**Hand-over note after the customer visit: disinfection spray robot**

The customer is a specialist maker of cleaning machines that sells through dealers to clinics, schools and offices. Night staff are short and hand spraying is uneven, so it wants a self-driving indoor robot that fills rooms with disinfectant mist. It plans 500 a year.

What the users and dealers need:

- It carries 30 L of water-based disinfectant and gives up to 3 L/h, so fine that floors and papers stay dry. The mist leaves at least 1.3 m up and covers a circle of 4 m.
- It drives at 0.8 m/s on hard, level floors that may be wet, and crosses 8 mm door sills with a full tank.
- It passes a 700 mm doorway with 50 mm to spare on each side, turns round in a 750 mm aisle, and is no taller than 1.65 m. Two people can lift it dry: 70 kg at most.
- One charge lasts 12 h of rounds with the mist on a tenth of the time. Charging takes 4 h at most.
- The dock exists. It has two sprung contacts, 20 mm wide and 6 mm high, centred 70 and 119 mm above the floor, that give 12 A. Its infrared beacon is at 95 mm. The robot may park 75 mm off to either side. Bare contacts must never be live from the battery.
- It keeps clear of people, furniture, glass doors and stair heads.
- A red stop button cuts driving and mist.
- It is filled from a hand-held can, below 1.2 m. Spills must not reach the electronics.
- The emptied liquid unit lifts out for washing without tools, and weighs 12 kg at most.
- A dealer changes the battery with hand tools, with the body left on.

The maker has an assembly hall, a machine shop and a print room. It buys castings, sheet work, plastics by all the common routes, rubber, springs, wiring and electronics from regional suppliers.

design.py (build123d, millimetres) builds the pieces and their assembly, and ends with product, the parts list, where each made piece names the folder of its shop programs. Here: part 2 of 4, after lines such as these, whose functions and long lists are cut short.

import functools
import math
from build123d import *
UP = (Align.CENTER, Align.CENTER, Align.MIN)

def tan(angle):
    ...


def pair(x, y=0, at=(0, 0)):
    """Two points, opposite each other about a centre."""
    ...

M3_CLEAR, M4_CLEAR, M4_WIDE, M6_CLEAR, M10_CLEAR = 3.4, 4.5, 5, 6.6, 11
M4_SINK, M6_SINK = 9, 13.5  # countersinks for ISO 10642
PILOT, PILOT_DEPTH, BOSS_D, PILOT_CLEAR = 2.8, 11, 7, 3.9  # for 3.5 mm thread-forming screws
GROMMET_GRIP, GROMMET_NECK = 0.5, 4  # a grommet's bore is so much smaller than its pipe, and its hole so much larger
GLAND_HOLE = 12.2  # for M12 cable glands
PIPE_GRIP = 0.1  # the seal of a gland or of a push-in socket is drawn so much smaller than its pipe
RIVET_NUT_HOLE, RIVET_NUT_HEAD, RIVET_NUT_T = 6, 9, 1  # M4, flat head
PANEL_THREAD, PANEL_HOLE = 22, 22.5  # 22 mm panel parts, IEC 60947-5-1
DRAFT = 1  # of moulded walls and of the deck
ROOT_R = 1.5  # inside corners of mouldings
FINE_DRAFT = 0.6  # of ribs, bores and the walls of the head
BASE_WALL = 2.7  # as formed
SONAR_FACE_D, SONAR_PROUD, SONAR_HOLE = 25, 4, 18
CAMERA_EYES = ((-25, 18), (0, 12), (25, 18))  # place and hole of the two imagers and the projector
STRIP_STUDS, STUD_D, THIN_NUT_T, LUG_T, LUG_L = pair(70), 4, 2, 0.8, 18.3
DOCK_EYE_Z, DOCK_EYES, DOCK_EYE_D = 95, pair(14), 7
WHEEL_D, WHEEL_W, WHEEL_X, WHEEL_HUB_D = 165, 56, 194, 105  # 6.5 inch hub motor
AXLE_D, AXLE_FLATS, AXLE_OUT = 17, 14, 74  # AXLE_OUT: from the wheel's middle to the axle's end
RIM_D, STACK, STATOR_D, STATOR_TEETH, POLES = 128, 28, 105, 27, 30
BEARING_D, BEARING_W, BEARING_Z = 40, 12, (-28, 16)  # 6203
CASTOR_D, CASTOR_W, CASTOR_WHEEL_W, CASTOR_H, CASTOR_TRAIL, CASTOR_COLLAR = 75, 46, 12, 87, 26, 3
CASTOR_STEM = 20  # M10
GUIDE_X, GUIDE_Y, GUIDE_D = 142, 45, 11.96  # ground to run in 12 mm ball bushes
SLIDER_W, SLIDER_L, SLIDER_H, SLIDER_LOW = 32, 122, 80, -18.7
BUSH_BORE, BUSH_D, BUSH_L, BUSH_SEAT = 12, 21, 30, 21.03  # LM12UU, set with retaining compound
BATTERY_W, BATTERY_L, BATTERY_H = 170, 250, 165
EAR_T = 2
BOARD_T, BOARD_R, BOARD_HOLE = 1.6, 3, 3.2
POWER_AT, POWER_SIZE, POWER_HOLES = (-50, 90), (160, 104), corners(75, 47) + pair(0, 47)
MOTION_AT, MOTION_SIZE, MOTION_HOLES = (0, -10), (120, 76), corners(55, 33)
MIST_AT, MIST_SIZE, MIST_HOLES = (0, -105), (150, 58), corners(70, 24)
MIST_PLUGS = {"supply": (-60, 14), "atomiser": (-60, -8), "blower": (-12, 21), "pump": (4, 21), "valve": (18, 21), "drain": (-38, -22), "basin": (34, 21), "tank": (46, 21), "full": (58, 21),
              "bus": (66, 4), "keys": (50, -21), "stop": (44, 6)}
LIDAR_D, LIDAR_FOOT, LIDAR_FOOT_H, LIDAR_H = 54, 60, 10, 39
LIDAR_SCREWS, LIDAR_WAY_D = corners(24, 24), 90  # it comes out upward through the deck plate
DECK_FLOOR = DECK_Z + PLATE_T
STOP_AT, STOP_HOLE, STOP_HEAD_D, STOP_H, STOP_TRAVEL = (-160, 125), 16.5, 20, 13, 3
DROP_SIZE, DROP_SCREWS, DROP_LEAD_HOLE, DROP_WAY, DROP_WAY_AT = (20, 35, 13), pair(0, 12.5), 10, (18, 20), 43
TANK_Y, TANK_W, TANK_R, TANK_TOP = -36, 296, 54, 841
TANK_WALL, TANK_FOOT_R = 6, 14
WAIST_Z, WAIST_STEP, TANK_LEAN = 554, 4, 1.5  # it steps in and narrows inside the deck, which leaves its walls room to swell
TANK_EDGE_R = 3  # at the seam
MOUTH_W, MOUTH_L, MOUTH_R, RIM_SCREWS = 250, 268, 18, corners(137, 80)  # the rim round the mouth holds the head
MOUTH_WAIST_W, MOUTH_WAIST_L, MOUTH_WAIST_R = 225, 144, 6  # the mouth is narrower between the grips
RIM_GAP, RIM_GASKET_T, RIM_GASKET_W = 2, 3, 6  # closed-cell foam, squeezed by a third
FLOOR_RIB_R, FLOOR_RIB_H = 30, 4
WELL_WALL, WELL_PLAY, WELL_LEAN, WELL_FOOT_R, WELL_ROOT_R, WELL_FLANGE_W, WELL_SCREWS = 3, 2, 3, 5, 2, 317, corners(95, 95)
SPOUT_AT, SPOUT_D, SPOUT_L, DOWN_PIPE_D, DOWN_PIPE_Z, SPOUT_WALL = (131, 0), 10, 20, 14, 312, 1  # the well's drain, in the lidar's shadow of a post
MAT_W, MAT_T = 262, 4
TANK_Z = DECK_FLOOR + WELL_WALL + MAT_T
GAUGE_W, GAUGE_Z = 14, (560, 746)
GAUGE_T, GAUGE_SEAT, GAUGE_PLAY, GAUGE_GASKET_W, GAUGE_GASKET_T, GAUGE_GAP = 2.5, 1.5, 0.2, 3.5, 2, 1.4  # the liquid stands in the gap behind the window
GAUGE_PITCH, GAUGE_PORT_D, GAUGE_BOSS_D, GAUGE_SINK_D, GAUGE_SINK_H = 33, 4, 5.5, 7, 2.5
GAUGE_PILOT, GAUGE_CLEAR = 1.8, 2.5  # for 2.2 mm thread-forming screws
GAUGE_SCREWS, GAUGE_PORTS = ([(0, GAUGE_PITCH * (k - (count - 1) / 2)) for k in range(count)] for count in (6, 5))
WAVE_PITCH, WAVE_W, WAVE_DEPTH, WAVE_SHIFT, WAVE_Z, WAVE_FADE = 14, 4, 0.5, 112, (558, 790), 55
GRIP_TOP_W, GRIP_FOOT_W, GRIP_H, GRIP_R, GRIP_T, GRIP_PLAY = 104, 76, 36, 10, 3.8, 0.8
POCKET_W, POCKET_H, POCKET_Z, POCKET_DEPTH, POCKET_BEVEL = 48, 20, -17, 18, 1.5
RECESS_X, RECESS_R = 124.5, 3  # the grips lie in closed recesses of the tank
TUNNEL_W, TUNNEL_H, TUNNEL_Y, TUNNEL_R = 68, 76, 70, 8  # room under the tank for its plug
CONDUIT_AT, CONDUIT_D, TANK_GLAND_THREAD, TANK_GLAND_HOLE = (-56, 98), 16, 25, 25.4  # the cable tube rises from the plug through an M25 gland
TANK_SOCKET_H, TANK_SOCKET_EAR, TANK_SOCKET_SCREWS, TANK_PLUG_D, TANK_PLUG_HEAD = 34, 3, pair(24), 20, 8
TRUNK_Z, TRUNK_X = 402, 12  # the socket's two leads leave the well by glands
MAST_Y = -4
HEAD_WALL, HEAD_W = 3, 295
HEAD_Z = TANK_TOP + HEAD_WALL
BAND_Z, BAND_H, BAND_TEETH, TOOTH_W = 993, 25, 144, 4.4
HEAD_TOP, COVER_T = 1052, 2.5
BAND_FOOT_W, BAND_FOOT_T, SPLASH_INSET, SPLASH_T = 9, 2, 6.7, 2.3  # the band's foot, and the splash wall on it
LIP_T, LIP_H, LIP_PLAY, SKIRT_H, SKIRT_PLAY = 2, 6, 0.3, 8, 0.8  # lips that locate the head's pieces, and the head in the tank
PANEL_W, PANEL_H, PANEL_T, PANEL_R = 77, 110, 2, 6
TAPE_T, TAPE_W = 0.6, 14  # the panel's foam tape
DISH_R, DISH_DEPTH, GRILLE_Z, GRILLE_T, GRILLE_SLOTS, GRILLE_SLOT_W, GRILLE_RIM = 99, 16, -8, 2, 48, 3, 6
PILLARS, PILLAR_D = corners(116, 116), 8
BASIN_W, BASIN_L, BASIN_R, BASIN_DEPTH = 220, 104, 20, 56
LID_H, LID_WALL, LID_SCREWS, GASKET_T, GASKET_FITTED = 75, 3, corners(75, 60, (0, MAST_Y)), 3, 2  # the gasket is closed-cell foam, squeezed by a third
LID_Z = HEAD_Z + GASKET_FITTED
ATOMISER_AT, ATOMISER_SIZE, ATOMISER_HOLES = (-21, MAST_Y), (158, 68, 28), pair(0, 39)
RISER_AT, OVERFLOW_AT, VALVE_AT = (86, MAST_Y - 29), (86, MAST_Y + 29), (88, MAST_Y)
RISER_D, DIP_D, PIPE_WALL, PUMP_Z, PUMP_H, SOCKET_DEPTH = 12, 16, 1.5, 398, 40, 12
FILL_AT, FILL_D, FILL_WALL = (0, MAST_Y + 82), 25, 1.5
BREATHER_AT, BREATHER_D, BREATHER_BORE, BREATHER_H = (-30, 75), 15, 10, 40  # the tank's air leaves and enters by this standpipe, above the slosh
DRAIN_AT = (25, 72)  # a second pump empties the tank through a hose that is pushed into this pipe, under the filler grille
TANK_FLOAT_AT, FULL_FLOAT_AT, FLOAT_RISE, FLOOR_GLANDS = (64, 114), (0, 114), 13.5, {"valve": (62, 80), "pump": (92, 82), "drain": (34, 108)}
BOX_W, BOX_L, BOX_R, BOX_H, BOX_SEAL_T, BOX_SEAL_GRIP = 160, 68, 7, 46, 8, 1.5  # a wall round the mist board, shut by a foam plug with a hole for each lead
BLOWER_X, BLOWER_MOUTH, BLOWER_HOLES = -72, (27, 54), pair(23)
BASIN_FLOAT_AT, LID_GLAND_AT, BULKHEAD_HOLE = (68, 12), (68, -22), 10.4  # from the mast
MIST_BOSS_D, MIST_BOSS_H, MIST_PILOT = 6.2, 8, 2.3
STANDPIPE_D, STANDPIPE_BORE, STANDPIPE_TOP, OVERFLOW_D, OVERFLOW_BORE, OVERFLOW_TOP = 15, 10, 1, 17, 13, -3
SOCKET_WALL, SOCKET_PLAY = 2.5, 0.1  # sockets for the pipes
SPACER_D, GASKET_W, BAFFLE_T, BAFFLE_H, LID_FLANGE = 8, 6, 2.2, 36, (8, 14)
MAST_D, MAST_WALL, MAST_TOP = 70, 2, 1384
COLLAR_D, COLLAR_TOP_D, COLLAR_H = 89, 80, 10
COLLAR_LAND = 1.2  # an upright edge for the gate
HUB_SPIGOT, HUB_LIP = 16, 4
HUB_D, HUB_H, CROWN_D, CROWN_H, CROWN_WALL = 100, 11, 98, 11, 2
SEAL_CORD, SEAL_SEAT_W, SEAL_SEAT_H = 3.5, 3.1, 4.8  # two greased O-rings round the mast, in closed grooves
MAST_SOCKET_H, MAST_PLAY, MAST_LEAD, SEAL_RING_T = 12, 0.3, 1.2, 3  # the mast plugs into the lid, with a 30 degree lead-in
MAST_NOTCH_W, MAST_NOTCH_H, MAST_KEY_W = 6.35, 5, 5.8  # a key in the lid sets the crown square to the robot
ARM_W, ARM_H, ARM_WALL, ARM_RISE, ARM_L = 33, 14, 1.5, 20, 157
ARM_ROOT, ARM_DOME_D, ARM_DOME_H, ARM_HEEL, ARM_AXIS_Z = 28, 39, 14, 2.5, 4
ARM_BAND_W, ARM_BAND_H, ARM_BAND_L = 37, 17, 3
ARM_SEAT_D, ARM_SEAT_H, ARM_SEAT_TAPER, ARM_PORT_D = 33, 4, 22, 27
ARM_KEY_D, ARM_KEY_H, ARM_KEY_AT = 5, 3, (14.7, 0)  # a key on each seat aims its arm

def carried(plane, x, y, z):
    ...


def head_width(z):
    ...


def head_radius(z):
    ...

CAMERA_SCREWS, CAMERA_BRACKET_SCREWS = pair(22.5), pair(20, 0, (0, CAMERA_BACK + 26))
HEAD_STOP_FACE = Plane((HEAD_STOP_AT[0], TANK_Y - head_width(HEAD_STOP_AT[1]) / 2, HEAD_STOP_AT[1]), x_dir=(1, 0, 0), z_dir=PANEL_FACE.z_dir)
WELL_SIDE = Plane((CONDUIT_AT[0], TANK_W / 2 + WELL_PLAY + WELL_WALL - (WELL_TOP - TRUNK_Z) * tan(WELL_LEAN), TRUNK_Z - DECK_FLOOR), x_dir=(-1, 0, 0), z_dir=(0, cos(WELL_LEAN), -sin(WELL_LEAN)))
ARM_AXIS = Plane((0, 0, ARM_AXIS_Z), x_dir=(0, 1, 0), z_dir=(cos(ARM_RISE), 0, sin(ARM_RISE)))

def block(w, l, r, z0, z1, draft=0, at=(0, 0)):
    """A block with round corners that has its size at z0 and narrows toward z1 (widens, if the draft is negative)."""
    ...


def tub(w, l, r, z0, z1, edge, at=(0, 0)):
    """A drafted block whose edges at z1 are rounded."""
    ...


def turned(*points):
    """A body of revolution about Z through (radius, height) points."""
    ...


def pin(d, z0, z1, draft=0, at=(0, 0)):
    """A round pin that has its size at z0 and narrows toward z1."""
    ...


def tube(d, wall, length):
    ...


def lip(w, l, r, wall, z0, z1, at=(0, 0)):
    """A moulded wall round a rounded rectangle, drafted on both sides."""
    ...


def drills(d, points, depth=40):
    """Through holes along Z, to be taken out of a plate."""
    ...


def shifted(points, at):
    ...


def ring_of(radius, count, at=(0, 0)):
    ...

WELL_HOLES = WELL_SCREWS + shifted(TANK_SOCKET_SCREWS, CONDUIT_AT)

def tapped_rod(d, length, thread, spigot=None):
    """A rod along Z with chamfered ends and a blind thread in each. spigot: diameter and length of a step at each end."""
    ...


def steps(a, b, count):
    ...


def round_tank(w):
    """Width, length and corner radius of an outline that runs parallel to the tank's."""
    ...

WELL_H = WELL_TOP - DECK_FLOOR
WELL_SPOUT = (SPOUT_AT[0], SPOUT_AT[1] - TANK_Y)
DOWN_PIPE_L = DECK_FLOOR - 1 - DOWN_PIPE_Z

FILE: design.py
def well_body(wall, rim):
    """What lies above the well's inner face (wall 0) or its outer one, with a slab of width rim over the flange."""
    with BuildPart() as body:
        add(block(*round_tank(TANK_W + 2 * (WELL_PLAY + wall)), WELL_H, WELL_WALL - wall, WELL_LEAN))
        fillet(body.edges().group_by(Axis.Z)[0], WELL_FOOT_R + wall)
        add(block(rim, rim, 0, WELL_H - wall, WELL_H + 20))
        root = body.edges().filter_by_position(Axis.Z, WELL_H - wall - 0.01, WELL_H - wall + 0.01)
        fillet(root.filter_by(lambda e: max(abs(e.center().X), abs(e.center().Y)) < rim / 2 - 1), WELL_WALL + WELL_ROOT_R - wall)
    return body.part


def make_tank_well():
    """It seats the tank and leads drips to its spout; its other holes are sealed. Its flange holds the deck shell down."""
    with BuildPart() as well:
        add(well_body(WELL_WALL, 360))
        add(well_body(0, 380), mode=Mode.SUBTRACT)
        add(block(*round_tank(WELL_FLANGE_W), -1, WELL_H + 1), mode=Mode.INTERSECT)
        add(drills(M4_WIDE, WELL_HOLES) + drills(SPOUT_D + SOCKET_PLAY, [WELL_SPOUT], 5), mode=Mode.SUBTRACT)
        with Locations(WELL_SIDE):
            add(drills(GLAND_HOLE, pair(TRUNK_X), 10), mode=Mode.SUBTRACT)
    return well.part


def make_well_spout():
    return tube(SPOUT_D, SPOUT_WALL, SPOUT_L)


def make_down_pipe():
    """It takes the spout loosely, and leads through the lidar slot to a hose that ends under the skirt."""
    return tube(DOWN_PIPE_D, SPOUT_WALL, DOWN_PIPE_L)


def make_tank_mat():
    """Drips run round it to the spout."""
    with BuildPart() as mat:
        with BuildSketch():
            RectangleRounded(*round_tank(MAT_W))
            with Locations(*WELL_SCREWS, WELL_SPOUT):
                Circle(8, mode=Mode.SUBTRACT)
            with Locations((CONDUIT_AT[0], TUNNEL_Y + TANK_W / 4)):
                RectangleRounded(TUNNEL_W, TANK_W / 2, TUNNEL_R, mode=Mode.SUBTRACT)
        extrude(amount=MAT_T)
    return mat.part


# ---------------------------------------------------------------- tank

RIM_Z = TANK_TOP - RIM_GAP
TANK_H = RIM_Z - TANK_Z
GAUGE_L = GAUGE_Z[1] - GAUGE_Z[0]
GAUGE_FACE = carried(Plane.XZ, 0, -TANK_W / 2, sum(GAUGE_Z) / 2 - TANK_Z)


def grip_recess(wall):
    """The hollow for the left grip, or a wall round it."""
    more, slope = GRIP_PLAY + wall, (GRIP_TOP_W - GRIP_FOOT_W) / 2 / GRIP_H
    half = lambda y: GRIP_TOP_W / 2 + slope * y + more * math.hypot(1, slope)
    low, high, back = -GRIP_H - more, GRIP_H, carried(Plane.YZ, RECESS_X - wall, 0, TANK_TOP - TANK_Z)
    with BuildPart() as recess:
        with BuildSketch(back) as outline:
            Polygon((-half(low), low), (half(low), low), (half(high), high), (-half(high), high), align=None)
            fillet(outline.vertices(), GRIP_R + more)
        extrude(amount=TANK_W / 4)
        fillet(recess.edges().group_by(Axis.X)[0], RECESS_R + wall)
        if not wall:  # it flares at the seam, as the grip does
            extrude(grip_outline(back.offset(RECESS_R + 1)), amount=TANK_W / 4)
    return recess.part


@functools.cache
def tank_body(wall=0.0):
    waist = WAIST_Z - TANK_Z + wall * tan(45 / 2)
    with BuildPart() as body:
        add(block(*round_tank(TANK_W - 2 * (wall + WAIST_STEP)), waist - WAIST_STEP, wall, TANK_LEAN))
        fillet(body.edges().group_by(Axis.Z)[0], TANK_FOOT_R - wall)
        add(block(*round_tank(TANK_W - 2 * wall), waist, waist - WAIST_STEP, 45))
        add(block(*round_tank(TANK_W - 2 * wall), waist, TANK_H - wall))
        if wall < TANK_EDGE_R:
            fillet(body.edges().group_by(Axis.Z)[-1], TANK_EDGE_R - wall)
        with PolarLocations(0, 2):
            add(grip_recess(wall), mode=Mode.SUBTRACT)
        with BuildPart(mode=Mode.SUBTRACT) as tunnel:  # for the plug
            with Locations((CONDUIT_AT[0], TUNNEL_Y - wall, TUNNEL_H + wall)):
                Box(TUNNEL_W + 2 * wall, TANK_W / 2, 2 * TUNNEL_H, align=(Align.CENTER, Align.MIN, Align.MAX))
            fillet(tunnel.edges(), TUNNEL_R + wall)
        with Locations((0, 0, FLOOR_RIB_H - FLOOR_RIB_R)):  # a rib that stiffens the floor
            Cylinder(FLOOR_RIB_R + wall, TANK_W, rotation=(90, 0, 0), mode=Mode.SUBTRACT)
    return body.part


@functools.cache
def tank_waves():
    """The shallow waves across the tank's front. They end at its round corners, where they would hold it in the mould"""
    low, high = (z - TANK_Z for z in WAVE_Z)
    half, third = TANK_W / 2 - TANK_R - 1, (high - low) / 3
    with BuildPart() as waves:
        with BuildSketch(Plane.XZ.offset(TANK_W / 2)):
            with BuildSketch(mode=Mode.PRIVATE) as wave:
                with BuildLine():
                    sides = [Bezier((x, low - 2), (x + 0.15 * WAVE_SHIFT, low + third), (x + 0.85 * WAVE_SHIFT, high - third), (x + WAVE_SHIFT, high + 2)) for x in (0, WAVE_W)]
                    for k in (0, 1):
                        Line(sides[0] @ k, sides[1] @ k)
                make_face()
            with Locations(*[(x, 0) for x in range(-int(half + WAVE_SHIFT) + 20, int(half) - 8, WAVE_PITCH)]):
                add(wave.sketch)
            Polygon((-half, low), (half, low), (half, high - WAVE_FADE), (-half, high), align=None, mode=Mode.INTERSECT)
            with Locations((0, GAUGE_FACE.origin.Z)):  # a flat land round the window
                SlotOverall(GAUGE_L + 14, GAUGE_W + 14, rotation=90, mode=Mode.SUBTRACT)
        extrude(amount=WAVE_DEPTH, both=True)
    return waves.part


def grip_outline(plane, more=0.0, above=2):
    """A side grip, hanging from the seam at y = 0 of that plane."""
    top, foot, low, flare = GRIP_TOP_W / 2 + more, GRIP_FOOT_W / 2 + more, -GRIP_H - more, GRIP_TOP_W / 2 + GRIP_R + 6
    with BuildSketch(plane) as outline:
        with BuildLine():
            Polyline((-flare, 0), (-top, 0), (-foot, low), (foot, low), (top, 0), (flare, 0), (flare, above), (-flare, above), close=True)
        make_face()
        fillet(outline.vertices().filter_by(lambda v: abs(v.X) < flare - 1), GRIP_R)
    return outline.sketch


def gauge_outline(plane, more=0.0):
    with BuildSketch(plane) as outline:
        SlotOverall(GAUGE_L + 2 * more, GAUGE_W + 2 * more, rotation=90)
    return outline.sketch


def mouth_outline(more=0.0):
    with BuildSketch() as outline:
        RectangleRounded(MOUTH_W, MOUTH_L, MOUTH_R)
        with Locations(*pair(MOUTH_WAIST_W / 2 + MOUTH_R)):
            Rectangle(2 * MOUTH_R, MOUTH_WAIST_L, mode=Mode.SUBTRACT)
        fillet(outline.vertices().filter_by(lambda v: abs(v.Y) < MOUTH_WAIST_L / 2 + 1), MOUTH_WAIST_R)
        if more:
            offset(amount=more)
    return outline.sketch


GAUGE_FLOOR = GAUGE_FACE.offset(-GAUGE_SEAT)


def make_tank():
    with BuildPart() as tank:
        add(tank_body())
        add([tank_body(TANK_WALL), tank_waves()], mode=Mode.SUBTRACT)
        extrude(Pos(0, 0, TANK_H) * mouth_outline(), amount=TANK_WALL + 2, both=True, mode=Mode.SUBTRACT)
        add([pin(RIVET_NUT_HOLE, TANK_H - 10, TANK_H + 10, at=at) for at in RIM_SCREWS], mode=Mode.SUBTRACT)
        extrude(gauge_outline(GAUGE_FLOOR, GAUGE_PLAY), amount=TANK_WALL, mode=Mode.SUBTRACT)
        with Locations(GAUGE_FLOOR):  # seats for the window's bosses, and the ports that fill the gap behind it
            add(drills(GAUGE_SINK_D, GAUGE_SCREWS, GAUGE_SINK_H) + drills(GAUGE_CLEAR, GAUGE_SCREWS, 10) + drills(GAUGE_PORT_D, GAUGE_PORTS, 10), mode=Mode.SUBTRACT)
        add(pin(TANK_GLAND_HOLE, TUNNEL_H - 5, TUNNEL_H + 10, at=CONDUIT_AT), mode=Mode.SUBTRACT)
    return tank.part


def make_level_window():
    """A sight glass, screwed on from inside the tank. Its seat is z = 0, and its bosses set the gasket's squeeze."""
    with BuildPart() as window:
        extrude(gauge_outline(Plane.XY.offset(GAUGE_GAP)), amount=GAUGE_T, taper=DRAFT)
        add([pin(GAUGE_BOSS_D, GAUGE_GAP, -GAUGE_SINK_H, DRAFT, at) for at in GAUGE_SCREWS])
        add([pin(GAUGE_PILOT, -GAUGE_SINK_H, GAUGE_GAP + GAUGE_T / 2, FINE_DRAFT, at) for at in GAUGE_SCREWS], mode=Mode.SUBTRACT)
    return window.part


def make_window_gasket():
    with BuildPart() as gasket:
        extrude(gauge_outline(Plane.XY), amount=GAUGE_GASKET_T)
        extrude(gauge_outline(Plane.XY, -GAUGE_GASKET_W), amount=GAUGE_GASKET_T, mode=Mode.SUBTRACT)
    return gasket.part


def make_tank_gasket():
    """It runs unbroken round the mouth, inside the grips and the rim screws."""
    with BuildPart() as gasket:
        extrude(mouth_outline(RIM_GASKET_W - 0.5), amount=RIM_GASKET_T)
        extrude(mouth_outline(-0.5), amount=RIM_GASKET_T, mode=Mode.SUBTRACT)
    return gasket.part


TANK_SOCKET_Z = DECK_FLOOR + WELL_WALL
CONDUIT_Z = TANK_SOCKET_Z + TANK_SOCKET_H + TANK_PLUG_HEAD
CONDUIT_L = HEAD_Z + SOCKET_DEPTH - CONDUIT_Z


def make_cable_tube():
    return tube(CONDUIT_D, PIPE_WALL, CONDUIT_L)


# ---------------------------------------------------------------- head

FLOOR_W = HEAD_W - 1
BASIN_FLOOR = HEAD_WALL - BASIN_DEPTH
POD_W, POD_L = POCKET_DEPTH + 1.5, POCKET_W + 5.5  # the housing of a finger pocket
POD_X = FLOOR_W / 2 - 1.5 - POD_W / 2


def grip_pocket(side):
    """The finger pocket of a grip with its bevelled rim, drawn out sideways."""
    bottom = Plane((side * (FLOOR_W / 2 - POCKET_DEPTH), 0, POCKET_Z), x_dir=(0, 1, 0), z_dir=(side, 0, 0))
    rim = POCKET_DEPTH - POCKET_BEVEL
    with BuildPart() as pocket:
        add([block(POCKET_W, POCKET_H, 2.5, rim, 0, DRAFT), block(POCKET_W, POCKET_H, 2.5, rim, POCKET_DEPTH, -45)])
    return bottom.location * pocket.part


def pod_hollow(side):
    """Cores the grip out from above."""
    return block(POD_W - 3, POD_L - 6, 2, POCKET_Z + POCKET_H / 2 + 2.5, HEAD_WALL + 7, -DRAFT, (side * (POD_X - 0.5), 0))


def make_head_floor():
    """It lies on the tank's gasket at z = 0, and carries the basin and the two grips."""
    spigot = HEAD_W - 2 * (HEAD_WALL + LIP_PLAY)
    with BuildPart() as floor:
        add(lip(MOUTH_W - 2 * SKIRT_PLAY, MOUTH_L - 2 * SKIRT_PLAY, MOUTH_R - SKIRT_PLAY, LIP_T, 0, -SKIRT_H))
        add(block(2 * FLOOR_W, MOUTH_WAIST_L + 2 * MOUTH_WAIST_R + 2, 0, 0, -SKIRT_H - 2, -DRAFT), mode=Mode.SUBTRACT)
        add(block(*round_tank(FLOOR_W), 0, HEAD_WALL))
        add(lip(*round_tank(spigot), LIP_T, HEAD_WALL, HEAD_WALL + LIP_H))
        with BuildPart():  # the grips' faces
            extrude(grip_outline(Plane.YZ), amount=FLOOR_W, both=True)
            add(lip(FLOOR_W, FLOOR_W, TANK_R, GRIP_T, 0, -GRIP_H - 1), mode=Mode.INTERSECT)
        for side in (-1, 1):
            add(block(POD_W, POD_L, 0, 0, POCKET_Z - POCKET_H / 2 - 2.5, FINE_DRAFT, (side * POD_X, 0)))
            add([grip_pocket(side), pod_hollow(side)], mode=Mode.SUBTRACT)
            add(block(POD_W, POD_L, 0, HEAD_WALL, HEAD_WALL + LIP_H, -DRAFT, (side * POD_X, 0)), mode=Mode.SUBTRACT)  # the lip stops short of the hollow
        # basin
        add(tub(BASIN_W, BASIN_L, BASIN_R, 0, -BASIN_DEPTH, ROOT_R + HEAD_WALL, (0, MAST_Y)))
        add(tub(BASIN_W - 2 * HEAD_WALL, BASIN_L - 2 * HEAD_WALL, BASIN_R - HEAD_WALL, HEAD_WALL, BASIN_FLOOR, ROOT_R, (0, MAST_Y)), mode=Mode.SUBTRACT)
        add(pin(STANDPIPE_D, BASIN_FLOOR, STANDPIPE_TOP, FINE_DRAFT, RISER_AT))  # the pump's standpipe
        for d, at in ((RISER_D, RISER_AT), (DIP_D, OVERFLOW_AT)):
            add(pin(d + 2 * SOCKET_WALL, -BASIN_DEPTH, -BASIN_DEPTH - SOCKET_DEPTH, FINE_DRAFT, at))
            add(pin(d + SOCKET_PLAY, -BASIN_DEPTH, -BASIN_DEPTH - SOCKET_DEPTH, -FINE_DRAFT, at), mode=Mode.SUBTRACT)
        add(pin(STANDPIPE_BORE, -BASIN_DEPTH, STANDPIPE_TOP, FINE_DRAFT, RISER_AT), mode=Mode.SUBTRACT)
        add(pin(OVERFLOW_D, BASIN_FLOOR, OVERFLOW_TOP, FINE_DRAFT, OVERFLOW_AT))  # the overflow keeps 22 mm of liquid over the atomiser
        add(pin(OVERFLOW_BORE, -BASIN_DEPTH, OVERFLOW_TOP, FINE_DRAFT, OVERFLOW_AT), mode=Mode.SUBTRACT)
        add(pin(BULKHEAD_HOLE, -BASIN_DEPTH, BASIN_FLOOR, at=VALVE_AT), mode=Mode.SUBTRACT)
        # sockets for the filler pipe and the drain pipe
        add(pin(FILL_D + 2 * SOCKET_WALL, HEAD_WALL, HEAD_WALL + SOCKET_DEPTH, FINE_DRAFT, FILL_AT))
        add(pin(FILL_D + SOCKET_PLAY, HEAD_WALL, HEAD_WALL + SOCKET_DEPTH, -FINE_DRAFT, FILL_AT), mode=Mode.SUBTRACT)
        add(pin(FILL_D - 2 * FILL_WALL, 0, HEAD_WALL, at=FILL_AT), mode=Mode.SUBTRACT)
        add(pin(RISER_D + 2 * SOCKET_WALL, HEAD_WALL, HEAD_WALL + SOCKET_DEPTH, FINE_DRAFT, DRAIN_AT))
        add(pin(RISER_D + SOCKET_PLAY, 0, HEAD_WALL + SOCKET_DEPTH, -FINE_DRAFT, DRAIN_AT), mode=Mode.SUBTRACT)
        add(pin(BREATHER_D, HEAD_WALL, HEAD_WALL + BREATHER_H, FINE_DRAFT, BREATHER_AT))  # the tank's breather
        add(pin(BREATHER_BORE, 0, HEAD_WALL + BREATHER_H, FINE_DRAFT, BREATHER_AT), mode=Mode.SUBTRACT)
        add(lip(BOX_W, BOX_L, BOX_R, HEAD_WALL, HEAD_WALL, HEAD_WALL + BOX_H, MIST_AT))  # it keeps the damp air off the mist board
        # blind bosses
        for top, points in ((HEAD_WALL, LID_SCREWS), (BASIN_FLOOR, shifted(ATOMISER_HOLES, ATOMISER_AT))):
            add([pin(BOSS_D, top - HEAD_WALL, top - PILOT_DEPTH - 2, DRAFT, at) for at in points])
            add([pin(PILOT, top, top - PILOT_DEPTH, at=at) for at in points], mode=Mode.SUBTRACT)
        for at in shifted(MIST_HOLES, MIST_AT):
            add(pin(MIST_BOSS_D, HEAD_WALL, HEAD_WALL + MIST_BOSS_H, DRAFT, at))
            add(pin(MIST_PILOT, HEAD_WALL + MIST_BOSS_H, HEAD_WALL - 0.6, at=at), mode=Mode.SUBTRACT)
        add([pin(RIVET_NUT_HEAD, 0, RIVET_NUT_T - RIM_GAP, DRAFT, at) for at in RIM_SCREWS])  # these stand on the rim nuts, and set the gasket's squeeze
        for d, points in ((BULKHEAD_HOLE, [TANK_FLOAT_AT, FULL_FLOAT_AT]), (GLAND_HOLE, FLOOR_GLANDS.values()), (CONDUIT_D + GROMMET_NECK, [CONDUIT_AT]), (M4_CLEAR, PILLARS), (M4_WIDE, RIM_SCREWS)):
            add([pin(d, -RIM_GAP, HEAD_WALL, at=at) for at in points], mode=Mode.SUBTRACT)
    return floor.part


def make_box_seal():
    """Each lead is pushed into its hole through a slit, which is not drawn"""
    inset = HEAD_WALL - BOX_H * tan(DRAFT) - BOX_SEAL_GRIP / 2
    with BuildPart() as seal:
        add(block(BOX_W - 2 * inset, BOX_L - 2 * inset, BOX_R - inset, 0, BOX_SEAL_T))
        add([pin(6 if name in ("supply", "atomiser") else 4, 0, BOX_SEAL_T, at=at) for name, at in MIST_PLUGS.items()], mode=Mode.SUBTRACT)
    return seal.part


def make_basin_gasket():
    with BuildPart() as gasket:
        with BuildSketch():
            RectangleRounded(BASIN_W + GASKET_W, BASIN_L + GASKET_W, BASIN_R + GASKET_W / 2)
            with Locations(*shifted(LID_SCREWS, (0, -MAST_Y))):  # ears, which sit over the lid's spacers
                Circle(SPACER_D / 2 + 3.5)
                Circle(SPACER_D / 2 + 0.15, mode=Mode.SUBTRACT)
            RectangleRounded(BASIN_W - GASKET_W, BASIN_L - GASKET_W, BASIN_R - GASKET_W / 2, mode=Mode.SUBTRACT)
        extrude(amount=GASKET_T)
    return gasket.part


SEAL_RING_D = MAST_D + 2 * (SEAL_SEAT_W + SOCKET_WALL)


def make_seal_ring():
    """It shuts the groove of the mast's lower O-ring."""
    return tube(SEAL_RING_D, SEAL_SEAT_W + SOCKET_WALL - MAST_PLAY, SEAL_RING_T)


def make_basin_lid():
    """The mist chamber: air comes in beside a baffle, and leaves by the mast. Its origin lies under the flange."""
    w, l, r, ceiling = BASIN_W - 1, BASIN_L - 1, BASIN_R - 0.5, LID_H - LID_WALL
    screws = shifted(LID_SCREWS, (0, -MAST_Y))
    pilots = shifted(BLOWER_HOLES, (BLOWER_X, 0))
    with BuildPart() as lid:
        add(block(BASIN_W + 2 * LID_FLANGE[0], BASIN_L + 2 * LID_FLANGE[1], 12, 0, LID_WALL))
        add(tub(w, l, r, 0, LID_H, ROOT_R + LID_WALL))
        add(tub(w - 2 * LID_WALL, l - 2 * LID_WALL, r - LID_WALL, 0, ceiling, ROOT_R), mode=Mode.SUBTRACT)
        add([pin(SPACER_D, 0, -GASKET_FITTED, DRAFT, at) for at in screws])  # these set the gasket's squeeze
        add(drills(PILOT_CLEAR, screws, 5), mode=Mode.SUBTRACT)
        add(block(BAFFLE_T, l - LID_WALL - 1, 0, ceiling, ceiling - BAFFLE_H, FINE_DRAFT, (-MAST_D / 2 - 8, 0)))
        # the mast stands in a cup with a key; its O-ring lies on the lid, inside a low wall
        bore, ledge = MAST_D + 2 * MAST_PLAY, LID_H - MAST_SOCKET_H
        add([pin(SEAL_RING_D, LID_H, LID_H + SEAL_SEAT_H, FINE_DRAFT), pin(bore + 2 * SOCKET_WALL, ceiling, ledge - SOCKET_WALL, FINE_DRAFT)])
        add([pin(MAST_D + 2 * SEAL_SEAT_W - 0.1, LID_H, LID_H + SEAL_SEAT_H, -FINE_DRAFT), pin(bore, ledge, LID_H, -FINE_DRAFT)], mode=Mode.SUBTRACT)
        add(block(MAST_KEY_W, 2 * MAST_WALL, 0, ledge, ledge + MAST_NOTCH_H - 0.5, DRAFT, (0, MAST_D / 2)))
        add(pin(MAST_D - 2 * MAST_WALL - 1, ledge - SOCKET_WALL, ledge), mode=Mode.SUBTRACT)
        add([pin(d, ceiling, LID_H, at=at) for d, at in ((BULKHEAD_HOLE, BASIN_FLOAT_AT), (GLAND_HOLE, LID_GLAND_AT))], mode=Mode.SUBTRACT)
        add(block(*BLOWER_MOUTH, 3, ceiling, LID_H, at=(BLOWER_X, 0)), mode=Mode.SUBTRACT)
        add([pin(BOSS_D, ceiling, LID_H - PILOT_DEPTH - 2, DRAFT, at) for at in pilots])
        add([pin(PILOT, LID_H, LID_H - PILOT_DEPTH, at=at) for at in pilots], mode=Mode.SUBTRACT)
    return lid.part


DIP_L = TANK_TOP - BASIN_DEPTH - PUMP_Z
RISER_L = DIP_L - PUMP_H
COVER_Z = HEAD_TOP - COVER_T
PILLAR_L = COVER_Z - COVER_T - HEAD_Z
FILL_L = COVER_Z - DISH_DEPTH - 1 - HEAD_Z
DRAIN_L = HEAD_TOP + GRILLE_Z - 1 - PUMP_Z - PUMP_H


def make_riser_pipe():
    return tube(RISER_D, PIPE_WALL, RISER_L)


def make_drain_pipe():
    return tube(RISER_D, PIPE_WALL, DRAIN_L)


def make_dip_pipe():
    """The overflow ends under the liquid, so that no mist is blown into the tank."""
    return tube(DIP_D, PIPE_WALL, DIP_L)


def make_filler_pipe():
    return tube(FILL_D, FILL_WALL, FILL_L)


def make_pillar():
    return tapped_rod(PILLAR_D, PILLAR_L, 4)


def head_sleeve(z0, z1):
    w, r = head_width(z0), head_radius(z0)
    with BuildPart() as sleeve:
        add(block(w, w, r, 0, z1 - z0, -FINE_DRAFT))
        add(block(w - 2 * HEAD_WALL, w - 2 * HEAD_WALL, r - HEAD_WALL, 0, z1 - z0, -FINE_DRAFT), mode=Mode.SUBTRACT)
    return sleeve.part


def make_head_shell():
    with BuildPart() as shell:
        add(head_sleeve(HEAD_Z, BAND_Z))
        with Locations(carried(HEAD_STOP_FACE, 0, -TANK_Y, -HEAD_Z)):
            add(pin(STOP_HOLE, -10, 10), mode=Mode.SUBTRACT)
    return shell.part


def make_top_ring():
    return head_sleeve(BAND_Z + BAND_H, COVER_Z)


def make_vent_band():
    """Air comes in between its teeth, and over the splash wall behind them."""
    w = head_width(BAND_Z)
    with BuildSketch() as pitch_line:
        RectangleRounded(*round_tank(w - HEAD_WALL - 0.2))
    path = pitch_line.wires()[0]
    with BuildPart() as band:
        add(block(*round_tank(w), 0, BAND_FOOT_T))
        add(block(*round_tank(w - 2 * BAND_FOOT_W), 0, BAND_FOOT_T), mode=Mode.SUBTRACT)
        add(lip(*round_tank(w - 2 * (HEAD_WALL + LIP_PLAY)), LIP_T, 0, -LIP_H))
        add(lip(*round_tank(w - 2 * SPLASH_INSET), SPLASH_T, BAND_FOOT_T, BAND_H + 1))
        spots = [(path @ (k / BAND_TEETH), path % (k / BAND_TEETH)) for k in range(BAND_TEETH)]
        with Locations(*[Plane(at, x_dir=way, z_dir=(0, 0, 1)).location for at, way in spots]):
            add(block(TOOTH_W, HEAD_WALL, 0, BAND_FOOT_T, BAND_H, FINE_DRAFT))
    return band.part

def make_top_cover():
    """Its origin lies in its top face. The dish round the mast is the filler funnel."""
    w, bore, boss, low, ledge = head_width(COVER_Z), MAST_D / 2 + MAST_PLAY, COLLAR_D / 2 + 0.5, -DISH_DEPTH, GRILLE_Z
    t, seat, step = COVER_T, MAST_D / 2 + SEAL_SEAT_W, -SEAL_SEAT_H
    with BuildPart() as cover:
        add(block(*round_tank(w), -t, 0))
        add(lip(*round_tank(w - 2 * (HEAD_WALL + LIP_PLAY)), LIP_T, -t, -t - LIP_H))
        add(pin(2 * DISH_R, -t, 0, at=(0, MAST_Y)), mode=Mode.SUBTRACT)
        with Locations((0, MAST_Y)):
            add(turned((bore, step), (seat - 0.05, step), (seat + 0.05, 0), (boss, 0), (boss + 0.3, low), (DISH_R - 6.3, low), (DISH_R - 6, ledge), (DISH_R - 3, ledge), (DISH_R, 0), (DISH_R + 1.7, 0),
                       (DISH_R + 1.7, -t), (DISH_R - 1.3, ledge - t), (DISH_R - 3.6, ledge - t), (DISH_R - 3.9, low - t), (boss - 2.1, low - t), (boss - 2.4, -t), (seat + 2, -t), (seat + 1.9, step - 2), (bore, step - 2)))
        add(pin(FILL_D - 2 * FILL_WALL - 0.3, low - t, low - t - SOCKET_DEPTH, FINE_DRAFT, FILL_AT))  # spout
        add(pin(FILL_D - 2 * FILL_WALL - 4.2, low, low - t - SOCKET_DEPTH, FINE_DRAFT, FILL_AT), mode=Mode.SUBTRACT)
        add(pin(RISER_D + GROMMET_NECK, low - t, low, at=DRAIN_AT), mode=Mode.SUBTRACT)
        add([pin(PILLAR_D + 2, -t, -2 * t, DRAFT, at) for at in PILLARS])
        with Locations(*PILLARS):
            CounterSinkHole(M4_CLEAR / 2, M4_SINK / 2, counter_sink_angle=90)
    return cover.part


def make_filler_grille():
    inner, outer = COLLAR_D / 2 + 1.5, DISH_R - 3.5
    with BuildPart() as grille:
        with BuildSketch():
            Circle(outer)
            Circle(inner, mode=Mode.SUBTRACT)
            with PolarLocations((inner + outer) / 2, GRILLE_SLOTS):
                SlotOverall(outer - inner - 2 * GRILLE_RIM, GRILLE_SLOT_W, mode=Mode.SUBTRACT)
        extrude(amount=GRILLE_T)
    return grille.part


def make_front_panel():
    with BuildPart() as panel:
        with BuildSketch() as outline:
            Rectangle(PANEL_W, PANEL_H)
            fillet(outline.vertices().group_by(Axis.Y)[0], PANEL_R)
        extrude(amount=PANEL_T)
    return panel.part


def make_panel_tape():
    """A U that leaves the middle of the panel's back free."""
    with BuildPart() as tape:
        with BuildSketch():
            RectangleRounded(PANEL_W - 2, PANEL_H - 2, 5)
            with Locations((0, TAPE_W)):
                RectangleRounded(PANEL_W - 2 - 2 * TAPE_W, PANEL_H, 5, mode=Mode.SUBTRACT)
        extrude(amount=TAPE_T)
    return tape.part


# ---------------------------------------------------------------- mast and crown

LID_TOP = LID_Z + LID_H
MAST_Z = LID_TOP - MAST_SOCKET_H
MAST_L = MAST_TOP - MAST_Z


def make_mast():
    with BuildPart() as mast:
        outer, inner = MAST_D / 2, MAST_D / 2 - MAST_WALL
        add(turned((inner, 0), (outer - MAST_LEAD, 0), (outer, MAST_LEAD / tan(30)), (outer, MAST_L), (inner, MAST_L)))
        add(block(MAST_NOTCH_W, 4 * MAST_WALL, 0, 0, MAST_NOTCH_H, at=(0, outer)), mode=Mode.SUBTRACT)
    return mast.part


def make_collar():
    bore, foot, top = MAST_D / 2 + MAST_PLAY, COLLAR_D / 2, COLLAR_TOP_D / 2
    with BuildPart() as collar:
        add(turned((bore, 0), (bore + 0.15, COLLAR_H), (top, COLLAR_H), (foot, COLLAR_LAND), (foot, 0), (foot - 2.2, 0), (top - 1.2, COLLAR_H - 2), (bore + 2, COLLAR_H - 2), (bore + 1.85, 0)))
        fillet(collar.edges().group_by(Axis.Z)[-1].sort_by(SortBy.RADIUS)[-1], 2)
    return collar.part


def make_hub_cone():
    """Its spigot goes down into the mast, whose end is z = 0."""
    spigot, rim, t = MAST_D / 2 - MAST_WALL - 0.05, HUB_D / 2, CROWN_WALL
    with BuildPart() as cone:
        add(turned((spigot - 0.2, -HUB_SPIGOT), (spigot, 0), (MAST_D / 2, 0), (rim, HUB_H - 1), (rim, HUB_H), (CROWN_D / 2 - t - 0.1, HUB_H), (CROWN_D / 2 - t - 0.2, HUB_H + HUB_LIP), (CROWN_D / 2 - 2 * t, HUB_H + HUB_LIP),
                   (CROWN_D / 2 - 2 * t - 0.1, HUB_H - 1.2), (spigot + 1.2, t), (spigot - t, t), (spigot - t - 0.25, -HUB_SPIGOT)))
    return cone.part


def make_hub_cap():
    seat = ARM_SEAT_D / 2 - 0.05
    with BuildPart() as cap:
        add(pin(CROWN_D, 0, CROWN_H, DRAFT))
        fillet(cap.edges().group_by(Axis.Z)[-1], 1)
        add(pin(CROWN_D - 2 * CROWN_WALL, 0, CROWN_H - CROWN_WALL, DRAFT), mode=Mode.SUBTRACT)
        with PolarLocations(ARM_ROOT, 4):  # a conical seat for each arm
            add([pin(2 * seat, CROWN_H, CROWN_H + ARM_SEAT_H, ARM_SEAT_TAPER), pin(ARM_KEY_D - 0.2, CROWN_H, CROWN_H + ARM_KEY_H - 0.2, ARM_SEAT_TAPER, ARM_KEY_AT)])
            add(pin(ARM_PORT_D, CROWN_H - CROWN_WALL, CROWN_H + ARM_SEAT_H, DRAFT), mode=Mode.SUBTRACT)
        add(pin(3.5, CROWN_H, CROWN_H + ARM_SEAT_H, 2))  # the sprue's stub, between the domes
    return cap.part


def arm_dome(hollow=False):
    r, h = ARM_DOME_D / 2, ARM_DOME_H - CROWN_WALL * hollow
    foot, knee = ((ARM_SEAT_D / 2, 0), (ARM_SEAT_D / 2 - ARM_SEAT_H * tan(ARM_SEAT_TAPER), ARM_SEAT_H)) if hollow else ((r - ARM_HEEL * tan(ARM_RISE), 0), (r, ARM_HEEL))
    with BuildPart() as dome:
        with BuildSketch(Plane.XZ):
            with BuildLine():
                Polyline((0, h), (0, 0), foot, knee)
                TangentArc((0, h), knee, tangent=(1, 0))
            make_face()
        revolve(axis=Axis.Z)
        if hollow:
            add(pin(ARM_KEY_D, 0, ARM_KEY_H, ARM_SEAT_TAPER, ARM_KEY_AT))
    return dome.part


def arm_bore():
    """It narrows toward the root by the draft of its core"""
    with BuildPart() as bore:
        for s in (6, ARM_L):
            inset = ARM_WALL + (ARM_L - s) * tan(FINE_DRAFT)
            with BuildSketch(ARM_AXIS.offset(s)):
                Ellipse(ARM_W / 2 - inset, ARM_H / 2 - inset)
        loft()
    return bore.part


def make_nozzle_arm():
    """It stands on the hub cap at z = 0 and points along +X."""
    with BuildPart() as arm:
        with BuildSketch(ARM_AXIS):
            Ellipse(ARM_W / 2, ARM_H / 2)
        extrude(amount=ARM_L)
        with BuildSketch(ARM_AXIS.offset(ARM_DOME_D / 2 + 0.5)):  # the band at its root
            Ellipse(ARM_BAND_W / 2, ARM_BAND_H / 2)
        extrude(amount=ARM_BAND_L)
        split(bisect_by=Plane.XY.offset(0.5))
        add(arm_dome())
        add([arm_dome(hollow=True), arm_bore()], mode=Mode.SUBTRACT)
    return arm.part


# ---------------------------------------------------------------- circuit boards

def bare_board(size, holes):
    with BuildPart() as board:
        add(block(*size, BOARD_R, 0, BOARD_T))
        add(drills(BOARD_HOLE, holes), mode=Mode.SUBTRACT)
    return board.part


def make_power_board():
    return bare_board(POWER_SIZE, POWER_HOLES)


def make_motion_board():
    return bare_board(MOTION_SIZE, MOTION_HOLES)


def make_mist_board():
    return bare_board(MIST_SIZE, MIST_HOLES)


# ---------------------------------------------------------------- bought: fasteners

def screw(kind, d, length):
    """A socket screw: ISO 4762 (cap), ISO 7380 (button) or ISO 10642 (sunk)."""
    key, tip = {"cap": {6: 5}, "button": {4: 2.5, 6: 4}, "sunk": {4: 2.5, 6: 4}}[kind][d], [(0, -length), (0.4 * d, -length), (d / 2, 0.1 * d - length)]
    head, top = {4: 7.6, 6: 10.5}[d] / 2, {"cap": d, "button": 0.55 * d, "sunk": 0}[kind]
    with BuildPart() as body:
        with BuildSketch(Plane.XZ):
            with BuildLine():
                if kind == "cap":
                    Polyline(*tip, (d / 2, 0), (5, 0), (5, top - 0.6), (4.5, top), (0, top), close=True)
                elif kind == "sunk":
                    Polyline(*tip, (d / 2, -0.62 * d), (1.12 * d, 0), (0, 0), close=True)
                else:
                    Polyline((0.4 * d, top), (0, top), *tip, (d / 2, 0), (head, 0), (head, 0.08 * d))
                    RadiusArc((0.4 * d, top), (head, 0.08 * d), head)
            make_face()
        revolve(axis=Axis.Z)
        with BuildSketch(Plane.XY.offset(top)):
            RegularPolygon(key / 2, 6, major_radius=False)
        extrude(amount=-0.35 * d, mode=Mode.SUBTRACT)
    return body.part


def pan_screw(d, length, head, pointed=False):
    """A pan head screw with a cross recess: ISO 7045, or a thread-forming one."""
    point = [(0.1 * d, -length), (d / 2, 0.8 * d - length)] if pointed else [(0.4 * d, -length), (d / 2, 0.12 * d - length)]
    with BuildPart() as body:
        add(turned((0, -length), *point, (d / 2, 0), (head / 2, 0), (head / 2, 0.4 * d), (0.3 * head, 0.8 * d), (0, 0.8 * d)))
        with Locations((0, 0, 0.8 * d)):
            Box(d, 0.25 * d, d, mode=Mode.SUBTRACT)
            Box(0.25 * d, d, d, mode=Mode.SUBTRACT)
    return body.part


def nut(d, flats, height, insert=0):
    with BuildPart() as body:
        with BuildSketch():
            RegularPolygon(flats / 2, 6, major_radius=False)
        extrude(amount=height)
        if insert:
            add(pin(flats - 1, height, height + insert, 15))
        add(pin(d, 0, height + insert), mode=Mode.SUBTRACT)
    return body.part


def clinch_nut(d, shank, outside, height):
    return turned((d / 2, -0.9), (shank / 2, -0.9), (shank / 2, 0), (outside / 2, 0), (outside / 2, height), (d / 2, height))


def make_bush():
    """Its seals lie a little inside the sleeve, which has two grooves for retaining rings."""
    r, bore = BUSH_D / 2, BUSH_BORE / 2
    end = [(bore, 0.6), (8.7, 0.6), (8.7, 0), (r - 0.4, 0), (r, 0.4), (r, 3.5), (r - 0.5, 3.5), (r - 0.5, 4.8), (r, 4.8)]
    return turned(*end, *[(x, BUSH_L - z) for x, z in end[::-1]])


def grommet(pipe, panel):
    """The panel's outer face is z = 0; a tapered lip snaps in under it, and leads the pipe in."""
    bore, neck, under = (pipe - GROMMET_GRIP) / 2, (pipe + GROMMET_NECK) / 2, -panel - 0.05
    return turned((bore, 2), (neck + 1.5, 2), (neck + 2.5, 0), (neck, 0), (neck, under), (neck + 0.8, under), (neck - 0.5, under - 2.5), (bore + 1.2, under - 2.5), (bore, under))


def make_tank_gland():
    """M25; its hexagon and sealing washer seat on z = 0, the moulded face of the tank."""
    bore, seal, thread = CONDUIT_D / 2 + 0.2, (CONDUIT_D - PIPE_GRIP) / 2, TANK_GLAND_THREAD / 2
    with BuildPart() as gland:
        add(turned((bore, -15), (thread, -15), (thread, 0), (16, 0), (16, 1.5), (thread, 1.5), (thread, 11), (15, 11), (15, 24), (11, 30), (bore, 30), (seal, 28), (seal, 16), (bore, 14)))
        with Locations((0, 0, 1.5)):
            add(nut(TANK_GLAND_THREAD, 30, 6))
    return gland.part


def make_tank_plug():
    """Its shank is cemented into the cable tube, whose end is z = 0."""
    r, shank, tip = TANK_PLUG_D / 2, CONDUIT_D / 2 - PIPE_WALL - 0.05, -TANK_PLUG_HEAD - 16
    return turned((0, tip), (r - 2, tip), (r, tip + 3), (r, 2 - TANK_PLUG_HEAD), (r + 2, 2 - TANK_PLUG_HEAD), (r + 2, 0), (shank, 0), (shank, 14), (0, 14))


def make_tank_socket():
    """It seals on the well's floor at z = 0. Its insert floats by 3 mm, and a funnel finds the plug."""
    r, top = TANK_PLUG_D / 2, TANK_SOCKET_H
    with BuildPart() as socket:
        add([block(2 * TANK_SOCKET_SCREWS[1][0] + 10, 30, 5, 0, TANK_SOCKET_EAR), block(34, 30, 3, 0, top)])
        add([turned((0, top - 19), (r, top - 19), (r, top - 5), (r + 3.5, top), (0, top)), *drills(M4_CLEAR, TANK_SOCKET_SCREWS)], mode=Mode.SUBTRACT)
    return socket.part


def make_sonar_socket():
    """M12; its hexagon seats on z = 0."""
    with BuildPart() as socket:
        add([turned((0, -11), (6, -11), (6, 12), (4.2, 12), (4.2, 5), (0, 5)), nut(12, 15, 3)])
    return socket.part


def make_gland():
    """M12; its hexagon seats on z = 0."""
    with BuildPart() as gland:
        add(turned((3.3, -8), (6, -8), (6, 5.5), (8.35, 5.5), (8.35, 17), (6, 22), (3.3, 22)))
        add(nut(12, 15, 3.5))
    return gland.part


def make_rivet_nut():
    """Its head seats on z = 0. It is drawn without the collar that setting it folds up"""
    return turned((2, -12), (RIVET_NUT_HOLE / 2, -12), (RIVET_NUT_HOLE / 2, 0), (RIVET_NUT_HEAD / 2, 0), (RIVET_NUT_HEAD / 2, RIVET_NUT_T), (2.35, RIVET_NUT_T), (2.35, -7), (2, -7))


def make_ring_lug():
    """M4; the wire leaves along +X."""
    with BuildPart() as lug:
        with BuildSketch():
            Circle(4.25)
            Rectangle(9, 3.4, align=(Align.MIN, Align.CENTER))
            Circle(2.15, mode=Mode.SUBTRACT)
        extrude(amount=LUG_T)
        with Locations(Location((7.8, 0, 2), (0, 90, 0))):
            add(turned((0, 0), (2.45, 0), (2.45, LUG_L - 7.8), (2.05, LUG_L - 7.8), (2.05, 4), (0, 4)))
    return lug.part


def make_mast_seal():
    with BuildPart() as ring:
        Torus((MAST_D + SEAL_CORD) / 2, SEAL_CORD / 2)
    return ring.part


# ---------------------------------------------------------------- bought

def make_motor_axle():
    with BuildPart() as axle:
        add(turned((4.5, -AXLE_OUT), (AXLE_D / 2 - 0.5, -AXLE_OUT), (AXLE_D / 2, 0.5 - AXLE_OUT), (AXLE_D / 2, -BEARING_Z[1]), (11, -BEARING_Z[1]), (11, BEARING_Z[1]), (AXLE_D / 2, BEARING_Z[1]),
                   (AXLE_D / 2, WHEEL_W / 2 - 0.5), (0, WHEEL_W / 2 - 0.5), (0, -8), (4.5, -8)))  # hollow, for the lead
        for side in (-1, 1):
            add(block(20, 10, 0, -AXLE_OUT, GUIDE_X + SLIDER_W / 2 - WHEEL_X, at=(0, side * (AXLE_FLATS / 2 + 5))), mode=Mode.SUBTRACT)
    return axle.part


def make_motor_stator():
    with BuildPart() as stator:
        with BuildSketch():
            Circle(STATOR_D / 2)
            Circle(STATOR_D / 2 - 2.5, mode=Mode.SUBTRACT)
            with PolarLocations(STATOR_D / 2, STATOR_TEETH, start_angle=180 / STATOR_TEETH):
                Rectangle(8, 2, mode=Mode.SUBTRACT)
            with PolarLocations(42, STATOR_TEETH):
                Rectangle(18, 4.5)
            Circle(34)
            Circle(29, mode=Mode.SUBTRACT)
        extrude(amount=STACK / 2, both=True)
        add(turned((11, -6), (15, -6), (15, -1.5), (29.5, -1.5), (29.5, 1.5), (15, 1.5), (15, 6), (11, 6)))
    return stator.part


def make_motor_winding():
    with BuildPart() as winding:
        with PolarLocations(43, STATOR_TEETH):
            Box(12, 8.1, STACK + 7)
        add(tube(80, 2.5, 2).moved(Pos(0, 0, -STACK / 2 - 5.4)))  # the phases' connecting ring
        with PolarLocations(43, STATOR_TEETH):
            Box(12, 4.5, STACK, mode=Mode.SUBTRACT)
    return winding.part


def make_motor_sensor_board():
    with BuildPart() as board:
        add(tube(98, 20, 1.2).moved(Pos(0, 0, -STACK / 2 - 6.6)))
        with PolarLocations(46, 3, angular_range=48):  # Hall sensors
            add(block(3, 4, 0, -STACK / 2 - 5.4, -STACK / 2 - 3.8))
        add(block(5, 5, 0, -STACK / 2 - 6.6, -STACK / 2 - 8, at=(-33, 0)))  # encoder chip
    return board.part


def make_motor_magnets():
    with BuildPart() as rotor:
        with BuildSketch():
            Circle(58.5)
            Circle(55.6, mode=Mode.SUBTRACT)
            with PolarLocations(STATOR_D / 2 + 2.1, POLES):
                Rectangle(3, 10)
        extrude(amount=STACK / 2, both=True)
    return rotor.part


def make_motor_rim():
    side, hub = WHEEL_W / 2, WHEEL_HUB_D / 2
    return turned((58.5, 4 - side), (RIM_D / 2, 4 - side), (RIM_D / 2, side), (hub, side), (hub, side - 4), (58.5, side - 4))


def make_motor_hub():
    side, seat, hub = WHEEL_W / 2, BEARING_D / 2, WHEEL_HUB_D / 2
    return turned((hub, side - 4), (hub, side), (hub - 4, side + 4), (0, side + 5), (0, side + 2), (seat - 2, side + 2), (seat - 2, side), (seat, side),
                  (seat, BEARING_Z[1]), (seat + 5, BEARING_Z[1]), (seat + 6, side - 3))


def make_motor_cover():
    side, seat = -WHEEL_W / 2, BEARING_D / 2
    with BuildPart() as cover:
        add(turned((AXLE_D / 2 + 0.5, side - 2.5), (seat + 5, side - 2.5), (seat + 8, side), (RIM_D / 2, side), (RIM_D / 2, side + 4), (seat + 6, side + 4), (seat + 5, side + BEARING_W), (seat, side + BEARING_W),
                   (seat, side), (seat - 2, side), (seat - 2, side - 0.5), (AXLE_D / 2 + 0.5, side - 0.5)))
        add([pin(6, side, side - 2, at=at) for at in ring_of(60.5, 6)])  # screw heads
    return cover.part


def make_motor_tyre():
    with BuildPart() as tyre:
        add(turned((RIM_D / 2, -WHEEL_W / 2), (WHEEL_D / 2, -WHEEL_W / 2), (WHEEL_D / 2, WHEEL_W / 2), (RIM_D / 2, WHEEL_W / 2)))
        fillet(tyre.edges().filter_by(GeomType.CIRCLE).group_by(SortBy.RADIUS)[-1], 4)
        for z in (-15, -6, 3, 12):  # tread grooves
            add(tube(WHEEL_D + 2, 3, 3).moved(Pos(0, 0, z)), mode=Mode.SUBTRACT)
    return tyre.part


# ---------------------------------------------------------------- bought: castor. It seats at z = 0 and trails toward +X

CASTOR_AXLE = Location((CASTOR_TRAIL, 0, CASTOR_D / 2 - CASTOR_H), (90, 0, 0))
CASTOR_GAP = CASTOR_W - 2 * CASTOR_WHEEL_W


def make_castor_stem():
    with BuildPart() as stem:
        add(turned((0, CASTOR_STEM), (4, CASTOR_STEM), (5, CASTOR_STEM - 1), (5, -CASTOR_COLLAR - 0.45 * CASTOR_D), (0, -CASTOR_COLLAR - 0.45 * CASTOR_D)))
        with BuildSketch():
            RegularPolygon(8, 6, major_radius=False)
        extrude(amount=-CASTOR_COLLAR)
    return stem.part


def make_castor_hood():
    with BuildPart() as hood:
        with BuildSketch(Plane.XZ):
            with Locations((CASTOR_TRAIL, CASTOR_D / 2 - CASTOR_H)):
                Circle(CASTOR_D / 2 + 3)
                Rectangle(3 * CASTOR_D, 3 * CASTOR_D, align=(Align.CENTER, Align.MAX), mode=Mode.SUBTRACT)
        extrude(amount=CASTOR_W / 2 - 0.5, both=True)
        fillet(hood.edges().filter_by(GeomType.CIRCLE), 1.5)
        add(pin(CASTOR_GAP + 3, -CASTOR_COLLAR - 0.2, -CASTOR_COLLAR - 0.2 - CASTOR_D / 2))
        with Locations(CASTOR_AXLE):
            Cylinder(0.2 * CASTOR_D, CASTOR_GAP)
            add([pin(CASTOR_D + 2, side * CASTOR_GAP / 2, side * CASTOR_W / 2) for side in (-1, 1)], mode=Mode.SUBTRACT)
            Cylinder(3, CASTOR_W - 8)
        add(pin(10.2, 0, -CASTOR_COLLAR - 0.45 * CASTOR_D - 0.2), mode=Mode.SUBTRACT)
    return hood.part


def castor_wheel(side):
    inside, outside = CASTOR_GAP / 2 + 0.3, CASTOR_W / 2
    with BuildPart() as wheel:
        with Locations(CASTOR_AXLE * Rot(90 + 90 * side, 0, 0)):
            add(turned((3.1, inside), (CASTOR_D / 2, inside), (CASTOR_D / 2, outside), (27, outside), (27, outside - 1.5), (9, outside - 1.5), (9, outside), (0, outside), (0, outside - 3.9), (3.1, outside - 3.9)))
        fillet(wheel.edges().filter_by(GeomType.CIRCLE).group_by(SortBy.RADIUS)[-1], 2.5)
    return wheel.part


# ---------------------------------------------------------------- bought: supply, computers and sensors

SOCKET_H = 8


def cased_unit(size, holes, sockets, fins=0, ear=EAR_T):
    """A case that stands on a flange with screw holes, with cooling fins and plug sockets on its top."""
    w, l, h = size
    with BuildPart() as unit:
        add(block(w, l, 4, 0, h))
        add(block(max(2 * max(x for x, y in holes) + 10, w), max(2 * max(y for x, y in holes) + 10, l), 4, 0, ear))
        add(drills(M4_CLEAR, holes), mode=Mode.SUBTRACT)
        for x in steps(8 - w / 2, w / 2 - 8, fins) if fins else ():
            add(block(3.5, 0.7 * l, 0, h - 7, h, at=(x, -0.2 * l)), mode=Mode.SUBTRACT)
        add([block(13, 11, 1, h, h + SOCKET_H, at=at) for at in sockets])
    return unit.part


COMPUTER_SOCKETS = dict(zip(("camera", "screen", "service", "host", "lidar", "supply"), [(x, 36) for x in (-45, -27, -9, 9, 27, 45)]))
DRIVE_SOCKETS = dict(zip(("right", "enable", "supply", "bus", "left"), [(x, 36) for x in (-48, -32, -16, 14, 46)]))
CONVERTER_SOCKETS = dict(zip(("in", "out 1", "out 2", "out 3"), [(x, 24) for x in (-22.5, -7.5, 7.5, 22.5)]))
BOOSTER_SOCKETS = {"in": (22, 27), "out": (-22, 27)}
BATTERY_SOCKET = (58, BATTERY_L / 2 + 12, 110)


def make_battery():
    with BuildPart() as battery:
        Box(BATTERY_W, BATTERY_L, BATTERY_H, align=UP)
        fillet(battery.edges(), 4)
        with Locations(BATTERY_SOCKET):  # keyed 50 A plug with two data contacts
            Box(36, 12, 16, align=(Align.CENTER, Align.MAX, Align.CENTER))
    return battery.part


def make_lidar_base():
    with BuildPart() as base:
        add(block(LIDAR_FOOT, LIDAR_FOOT, 6, 0, LIDAR_FOOT_H))
        add([pin(8.4, EAR_T, LIDAR_FOOT_H, at=at) for at in LIDAR_SCREWS] + drills(M4_CLEAR, LIDAR_SCREWS), mode=Mode.SUBTRACT)
        add(pin(12, LIDAR_FOOT_H, LIDAR_FOOT_H + 10))
    return base.part


def make_lidar_head():
    with BuildPart() as head:
        add(pin(LIDAR_D, LIDAR_FOOT_H + 0.2, LIDAR_H, 2))
        fillet(head.edges().group_by(Axis.Z)[-1], 2)
        add(pin(12.1, LIDAR_FOOT_H, LIDAR_FOOT_H + 10.2), mode=Mode.SUBTRACT)
        with Locations(*[Location((x, 3 - LIDAR_D / 2, 24), (90, 0, 0)) for x in (-7, 7)]):  # laser and receiver
            Cylinder(5, 5, align=UP, mode=Mode.SUBTRACT)
    return head.part


def make_sonar():
    bore, catch = SONAR_HOLE / 2, -BASE_WALL - 0.35
    with BuildPart() as sonar:
        add(turned((0, -20), (bore - 0.6, -20), (bore - 0.1, -18), (bore - 0.1, 0), (SONAR_FACE_D / 2, 0), (SONAR_FACE_D / 2, SONAR_PROUD), (8.4, SONAR_PROUD),
                   (8.4, SONAR_PROUD - 0.6), (7.8, SONAR_PROUD - 0.6), (7.8, SONAR_PROUD), (0, SONAR_PROUD)))
        fillet(sonar.edges().group_by(Axis.Z)[-1].sort_by(SortBy.RADIUS)[-1], 1.2)
        with BuildPart(mode=Mode.PRIVATE) as clips:  # two sprung clips catch behind the wall
            add(turned((bore - 1.2, -18), (bore - 0.2, -18), (bore - 0.2, -8), (bore + 0.5, catch - 0.5), (bore + 0.5, catch), (bore - 1.2, catch)))
            Box(4, SONAR_FACE_D, 50, mode=Mode.INTERSECT)
        with PolarLocations(bore, 2, start_angle=90):
            add(block(5, 5.5, 0, -17, catch + 0.6), mode=Mode.SUBTRACT)
        add(clips.part)
    return sonar.part


def make_depth_camera():
    """Its back is z = 0."""
    with BuildPart() as camera:
        with BuildSketch():
            SlotOverall(90, 25)
        extrude(amount=25)
        add([pin(d - 7, 24, 25, at=(x, 0)) for x, d in CAMERA_EYES] + [pin(3, 0, 5, at=at) for at in CAMERA_SCREWS], mode=Mode.SUBTRACT)
    return camera.part


def make_drop_sensor():
    """Its back is z = 0."""
    w, l, h = DROP_SIZE
    with BuildPart() as sensor:
        add(block(w, l, 4, 0, h))
        add([pin(7, h - 1, h, at=at) for at in pair(0, 4.5)] + [pin(3, 0, 5, at=at) for at in DROP_SCREWS], mode=Mode.SUBTRACT)
    return sensor.part


def make_dock_receiver():
    with BuildPart() as receiver:
        add(block(44, 16, 2, 0, -9))
        add([pin(DOCK_EYE_D - 0.6, 0, BASE_WALL, at=at) for at in DOCK_EYES])
    return receiver.part


def panel_part(kind):
    """A part for a 22 mm panel hole; its head seats on z = 0."""
    with BuildPart() as part:
        add(turned((0, -26), (10, -26), (10, -16), (PANEL_THREAD / 2, -16), (PANEL_THREAD / 2, 0), (12.5, 0), (12.5, 2.2), (11.5, 3.2), (0, 3.2)))
        add([block(0.8, 4, 0, -26, -31, at=at) for at in pair(4)])  # tabs
        if kind == "isolator":
            add(block(6, 22, 2, 3.2, 15))
        elif kind == "fuse":
            add(pin(19, 3.2, 18, 4))  # its cap screws off with the cartridge
        elif kind == "service":
            add(block(12.5, 5, 0, 3.2, -7), mode=Mode.SUBTRACT)
        else:
            add([tube(17, 2, 10.2).moved(Pos(0, 0, -7)), *[pin(2.5, -7, 3.2, at=at) for at in pair(3.5)]], mode=Mode.SUBTRACT)  # female contacts, sunk in their insulator
    return part.part
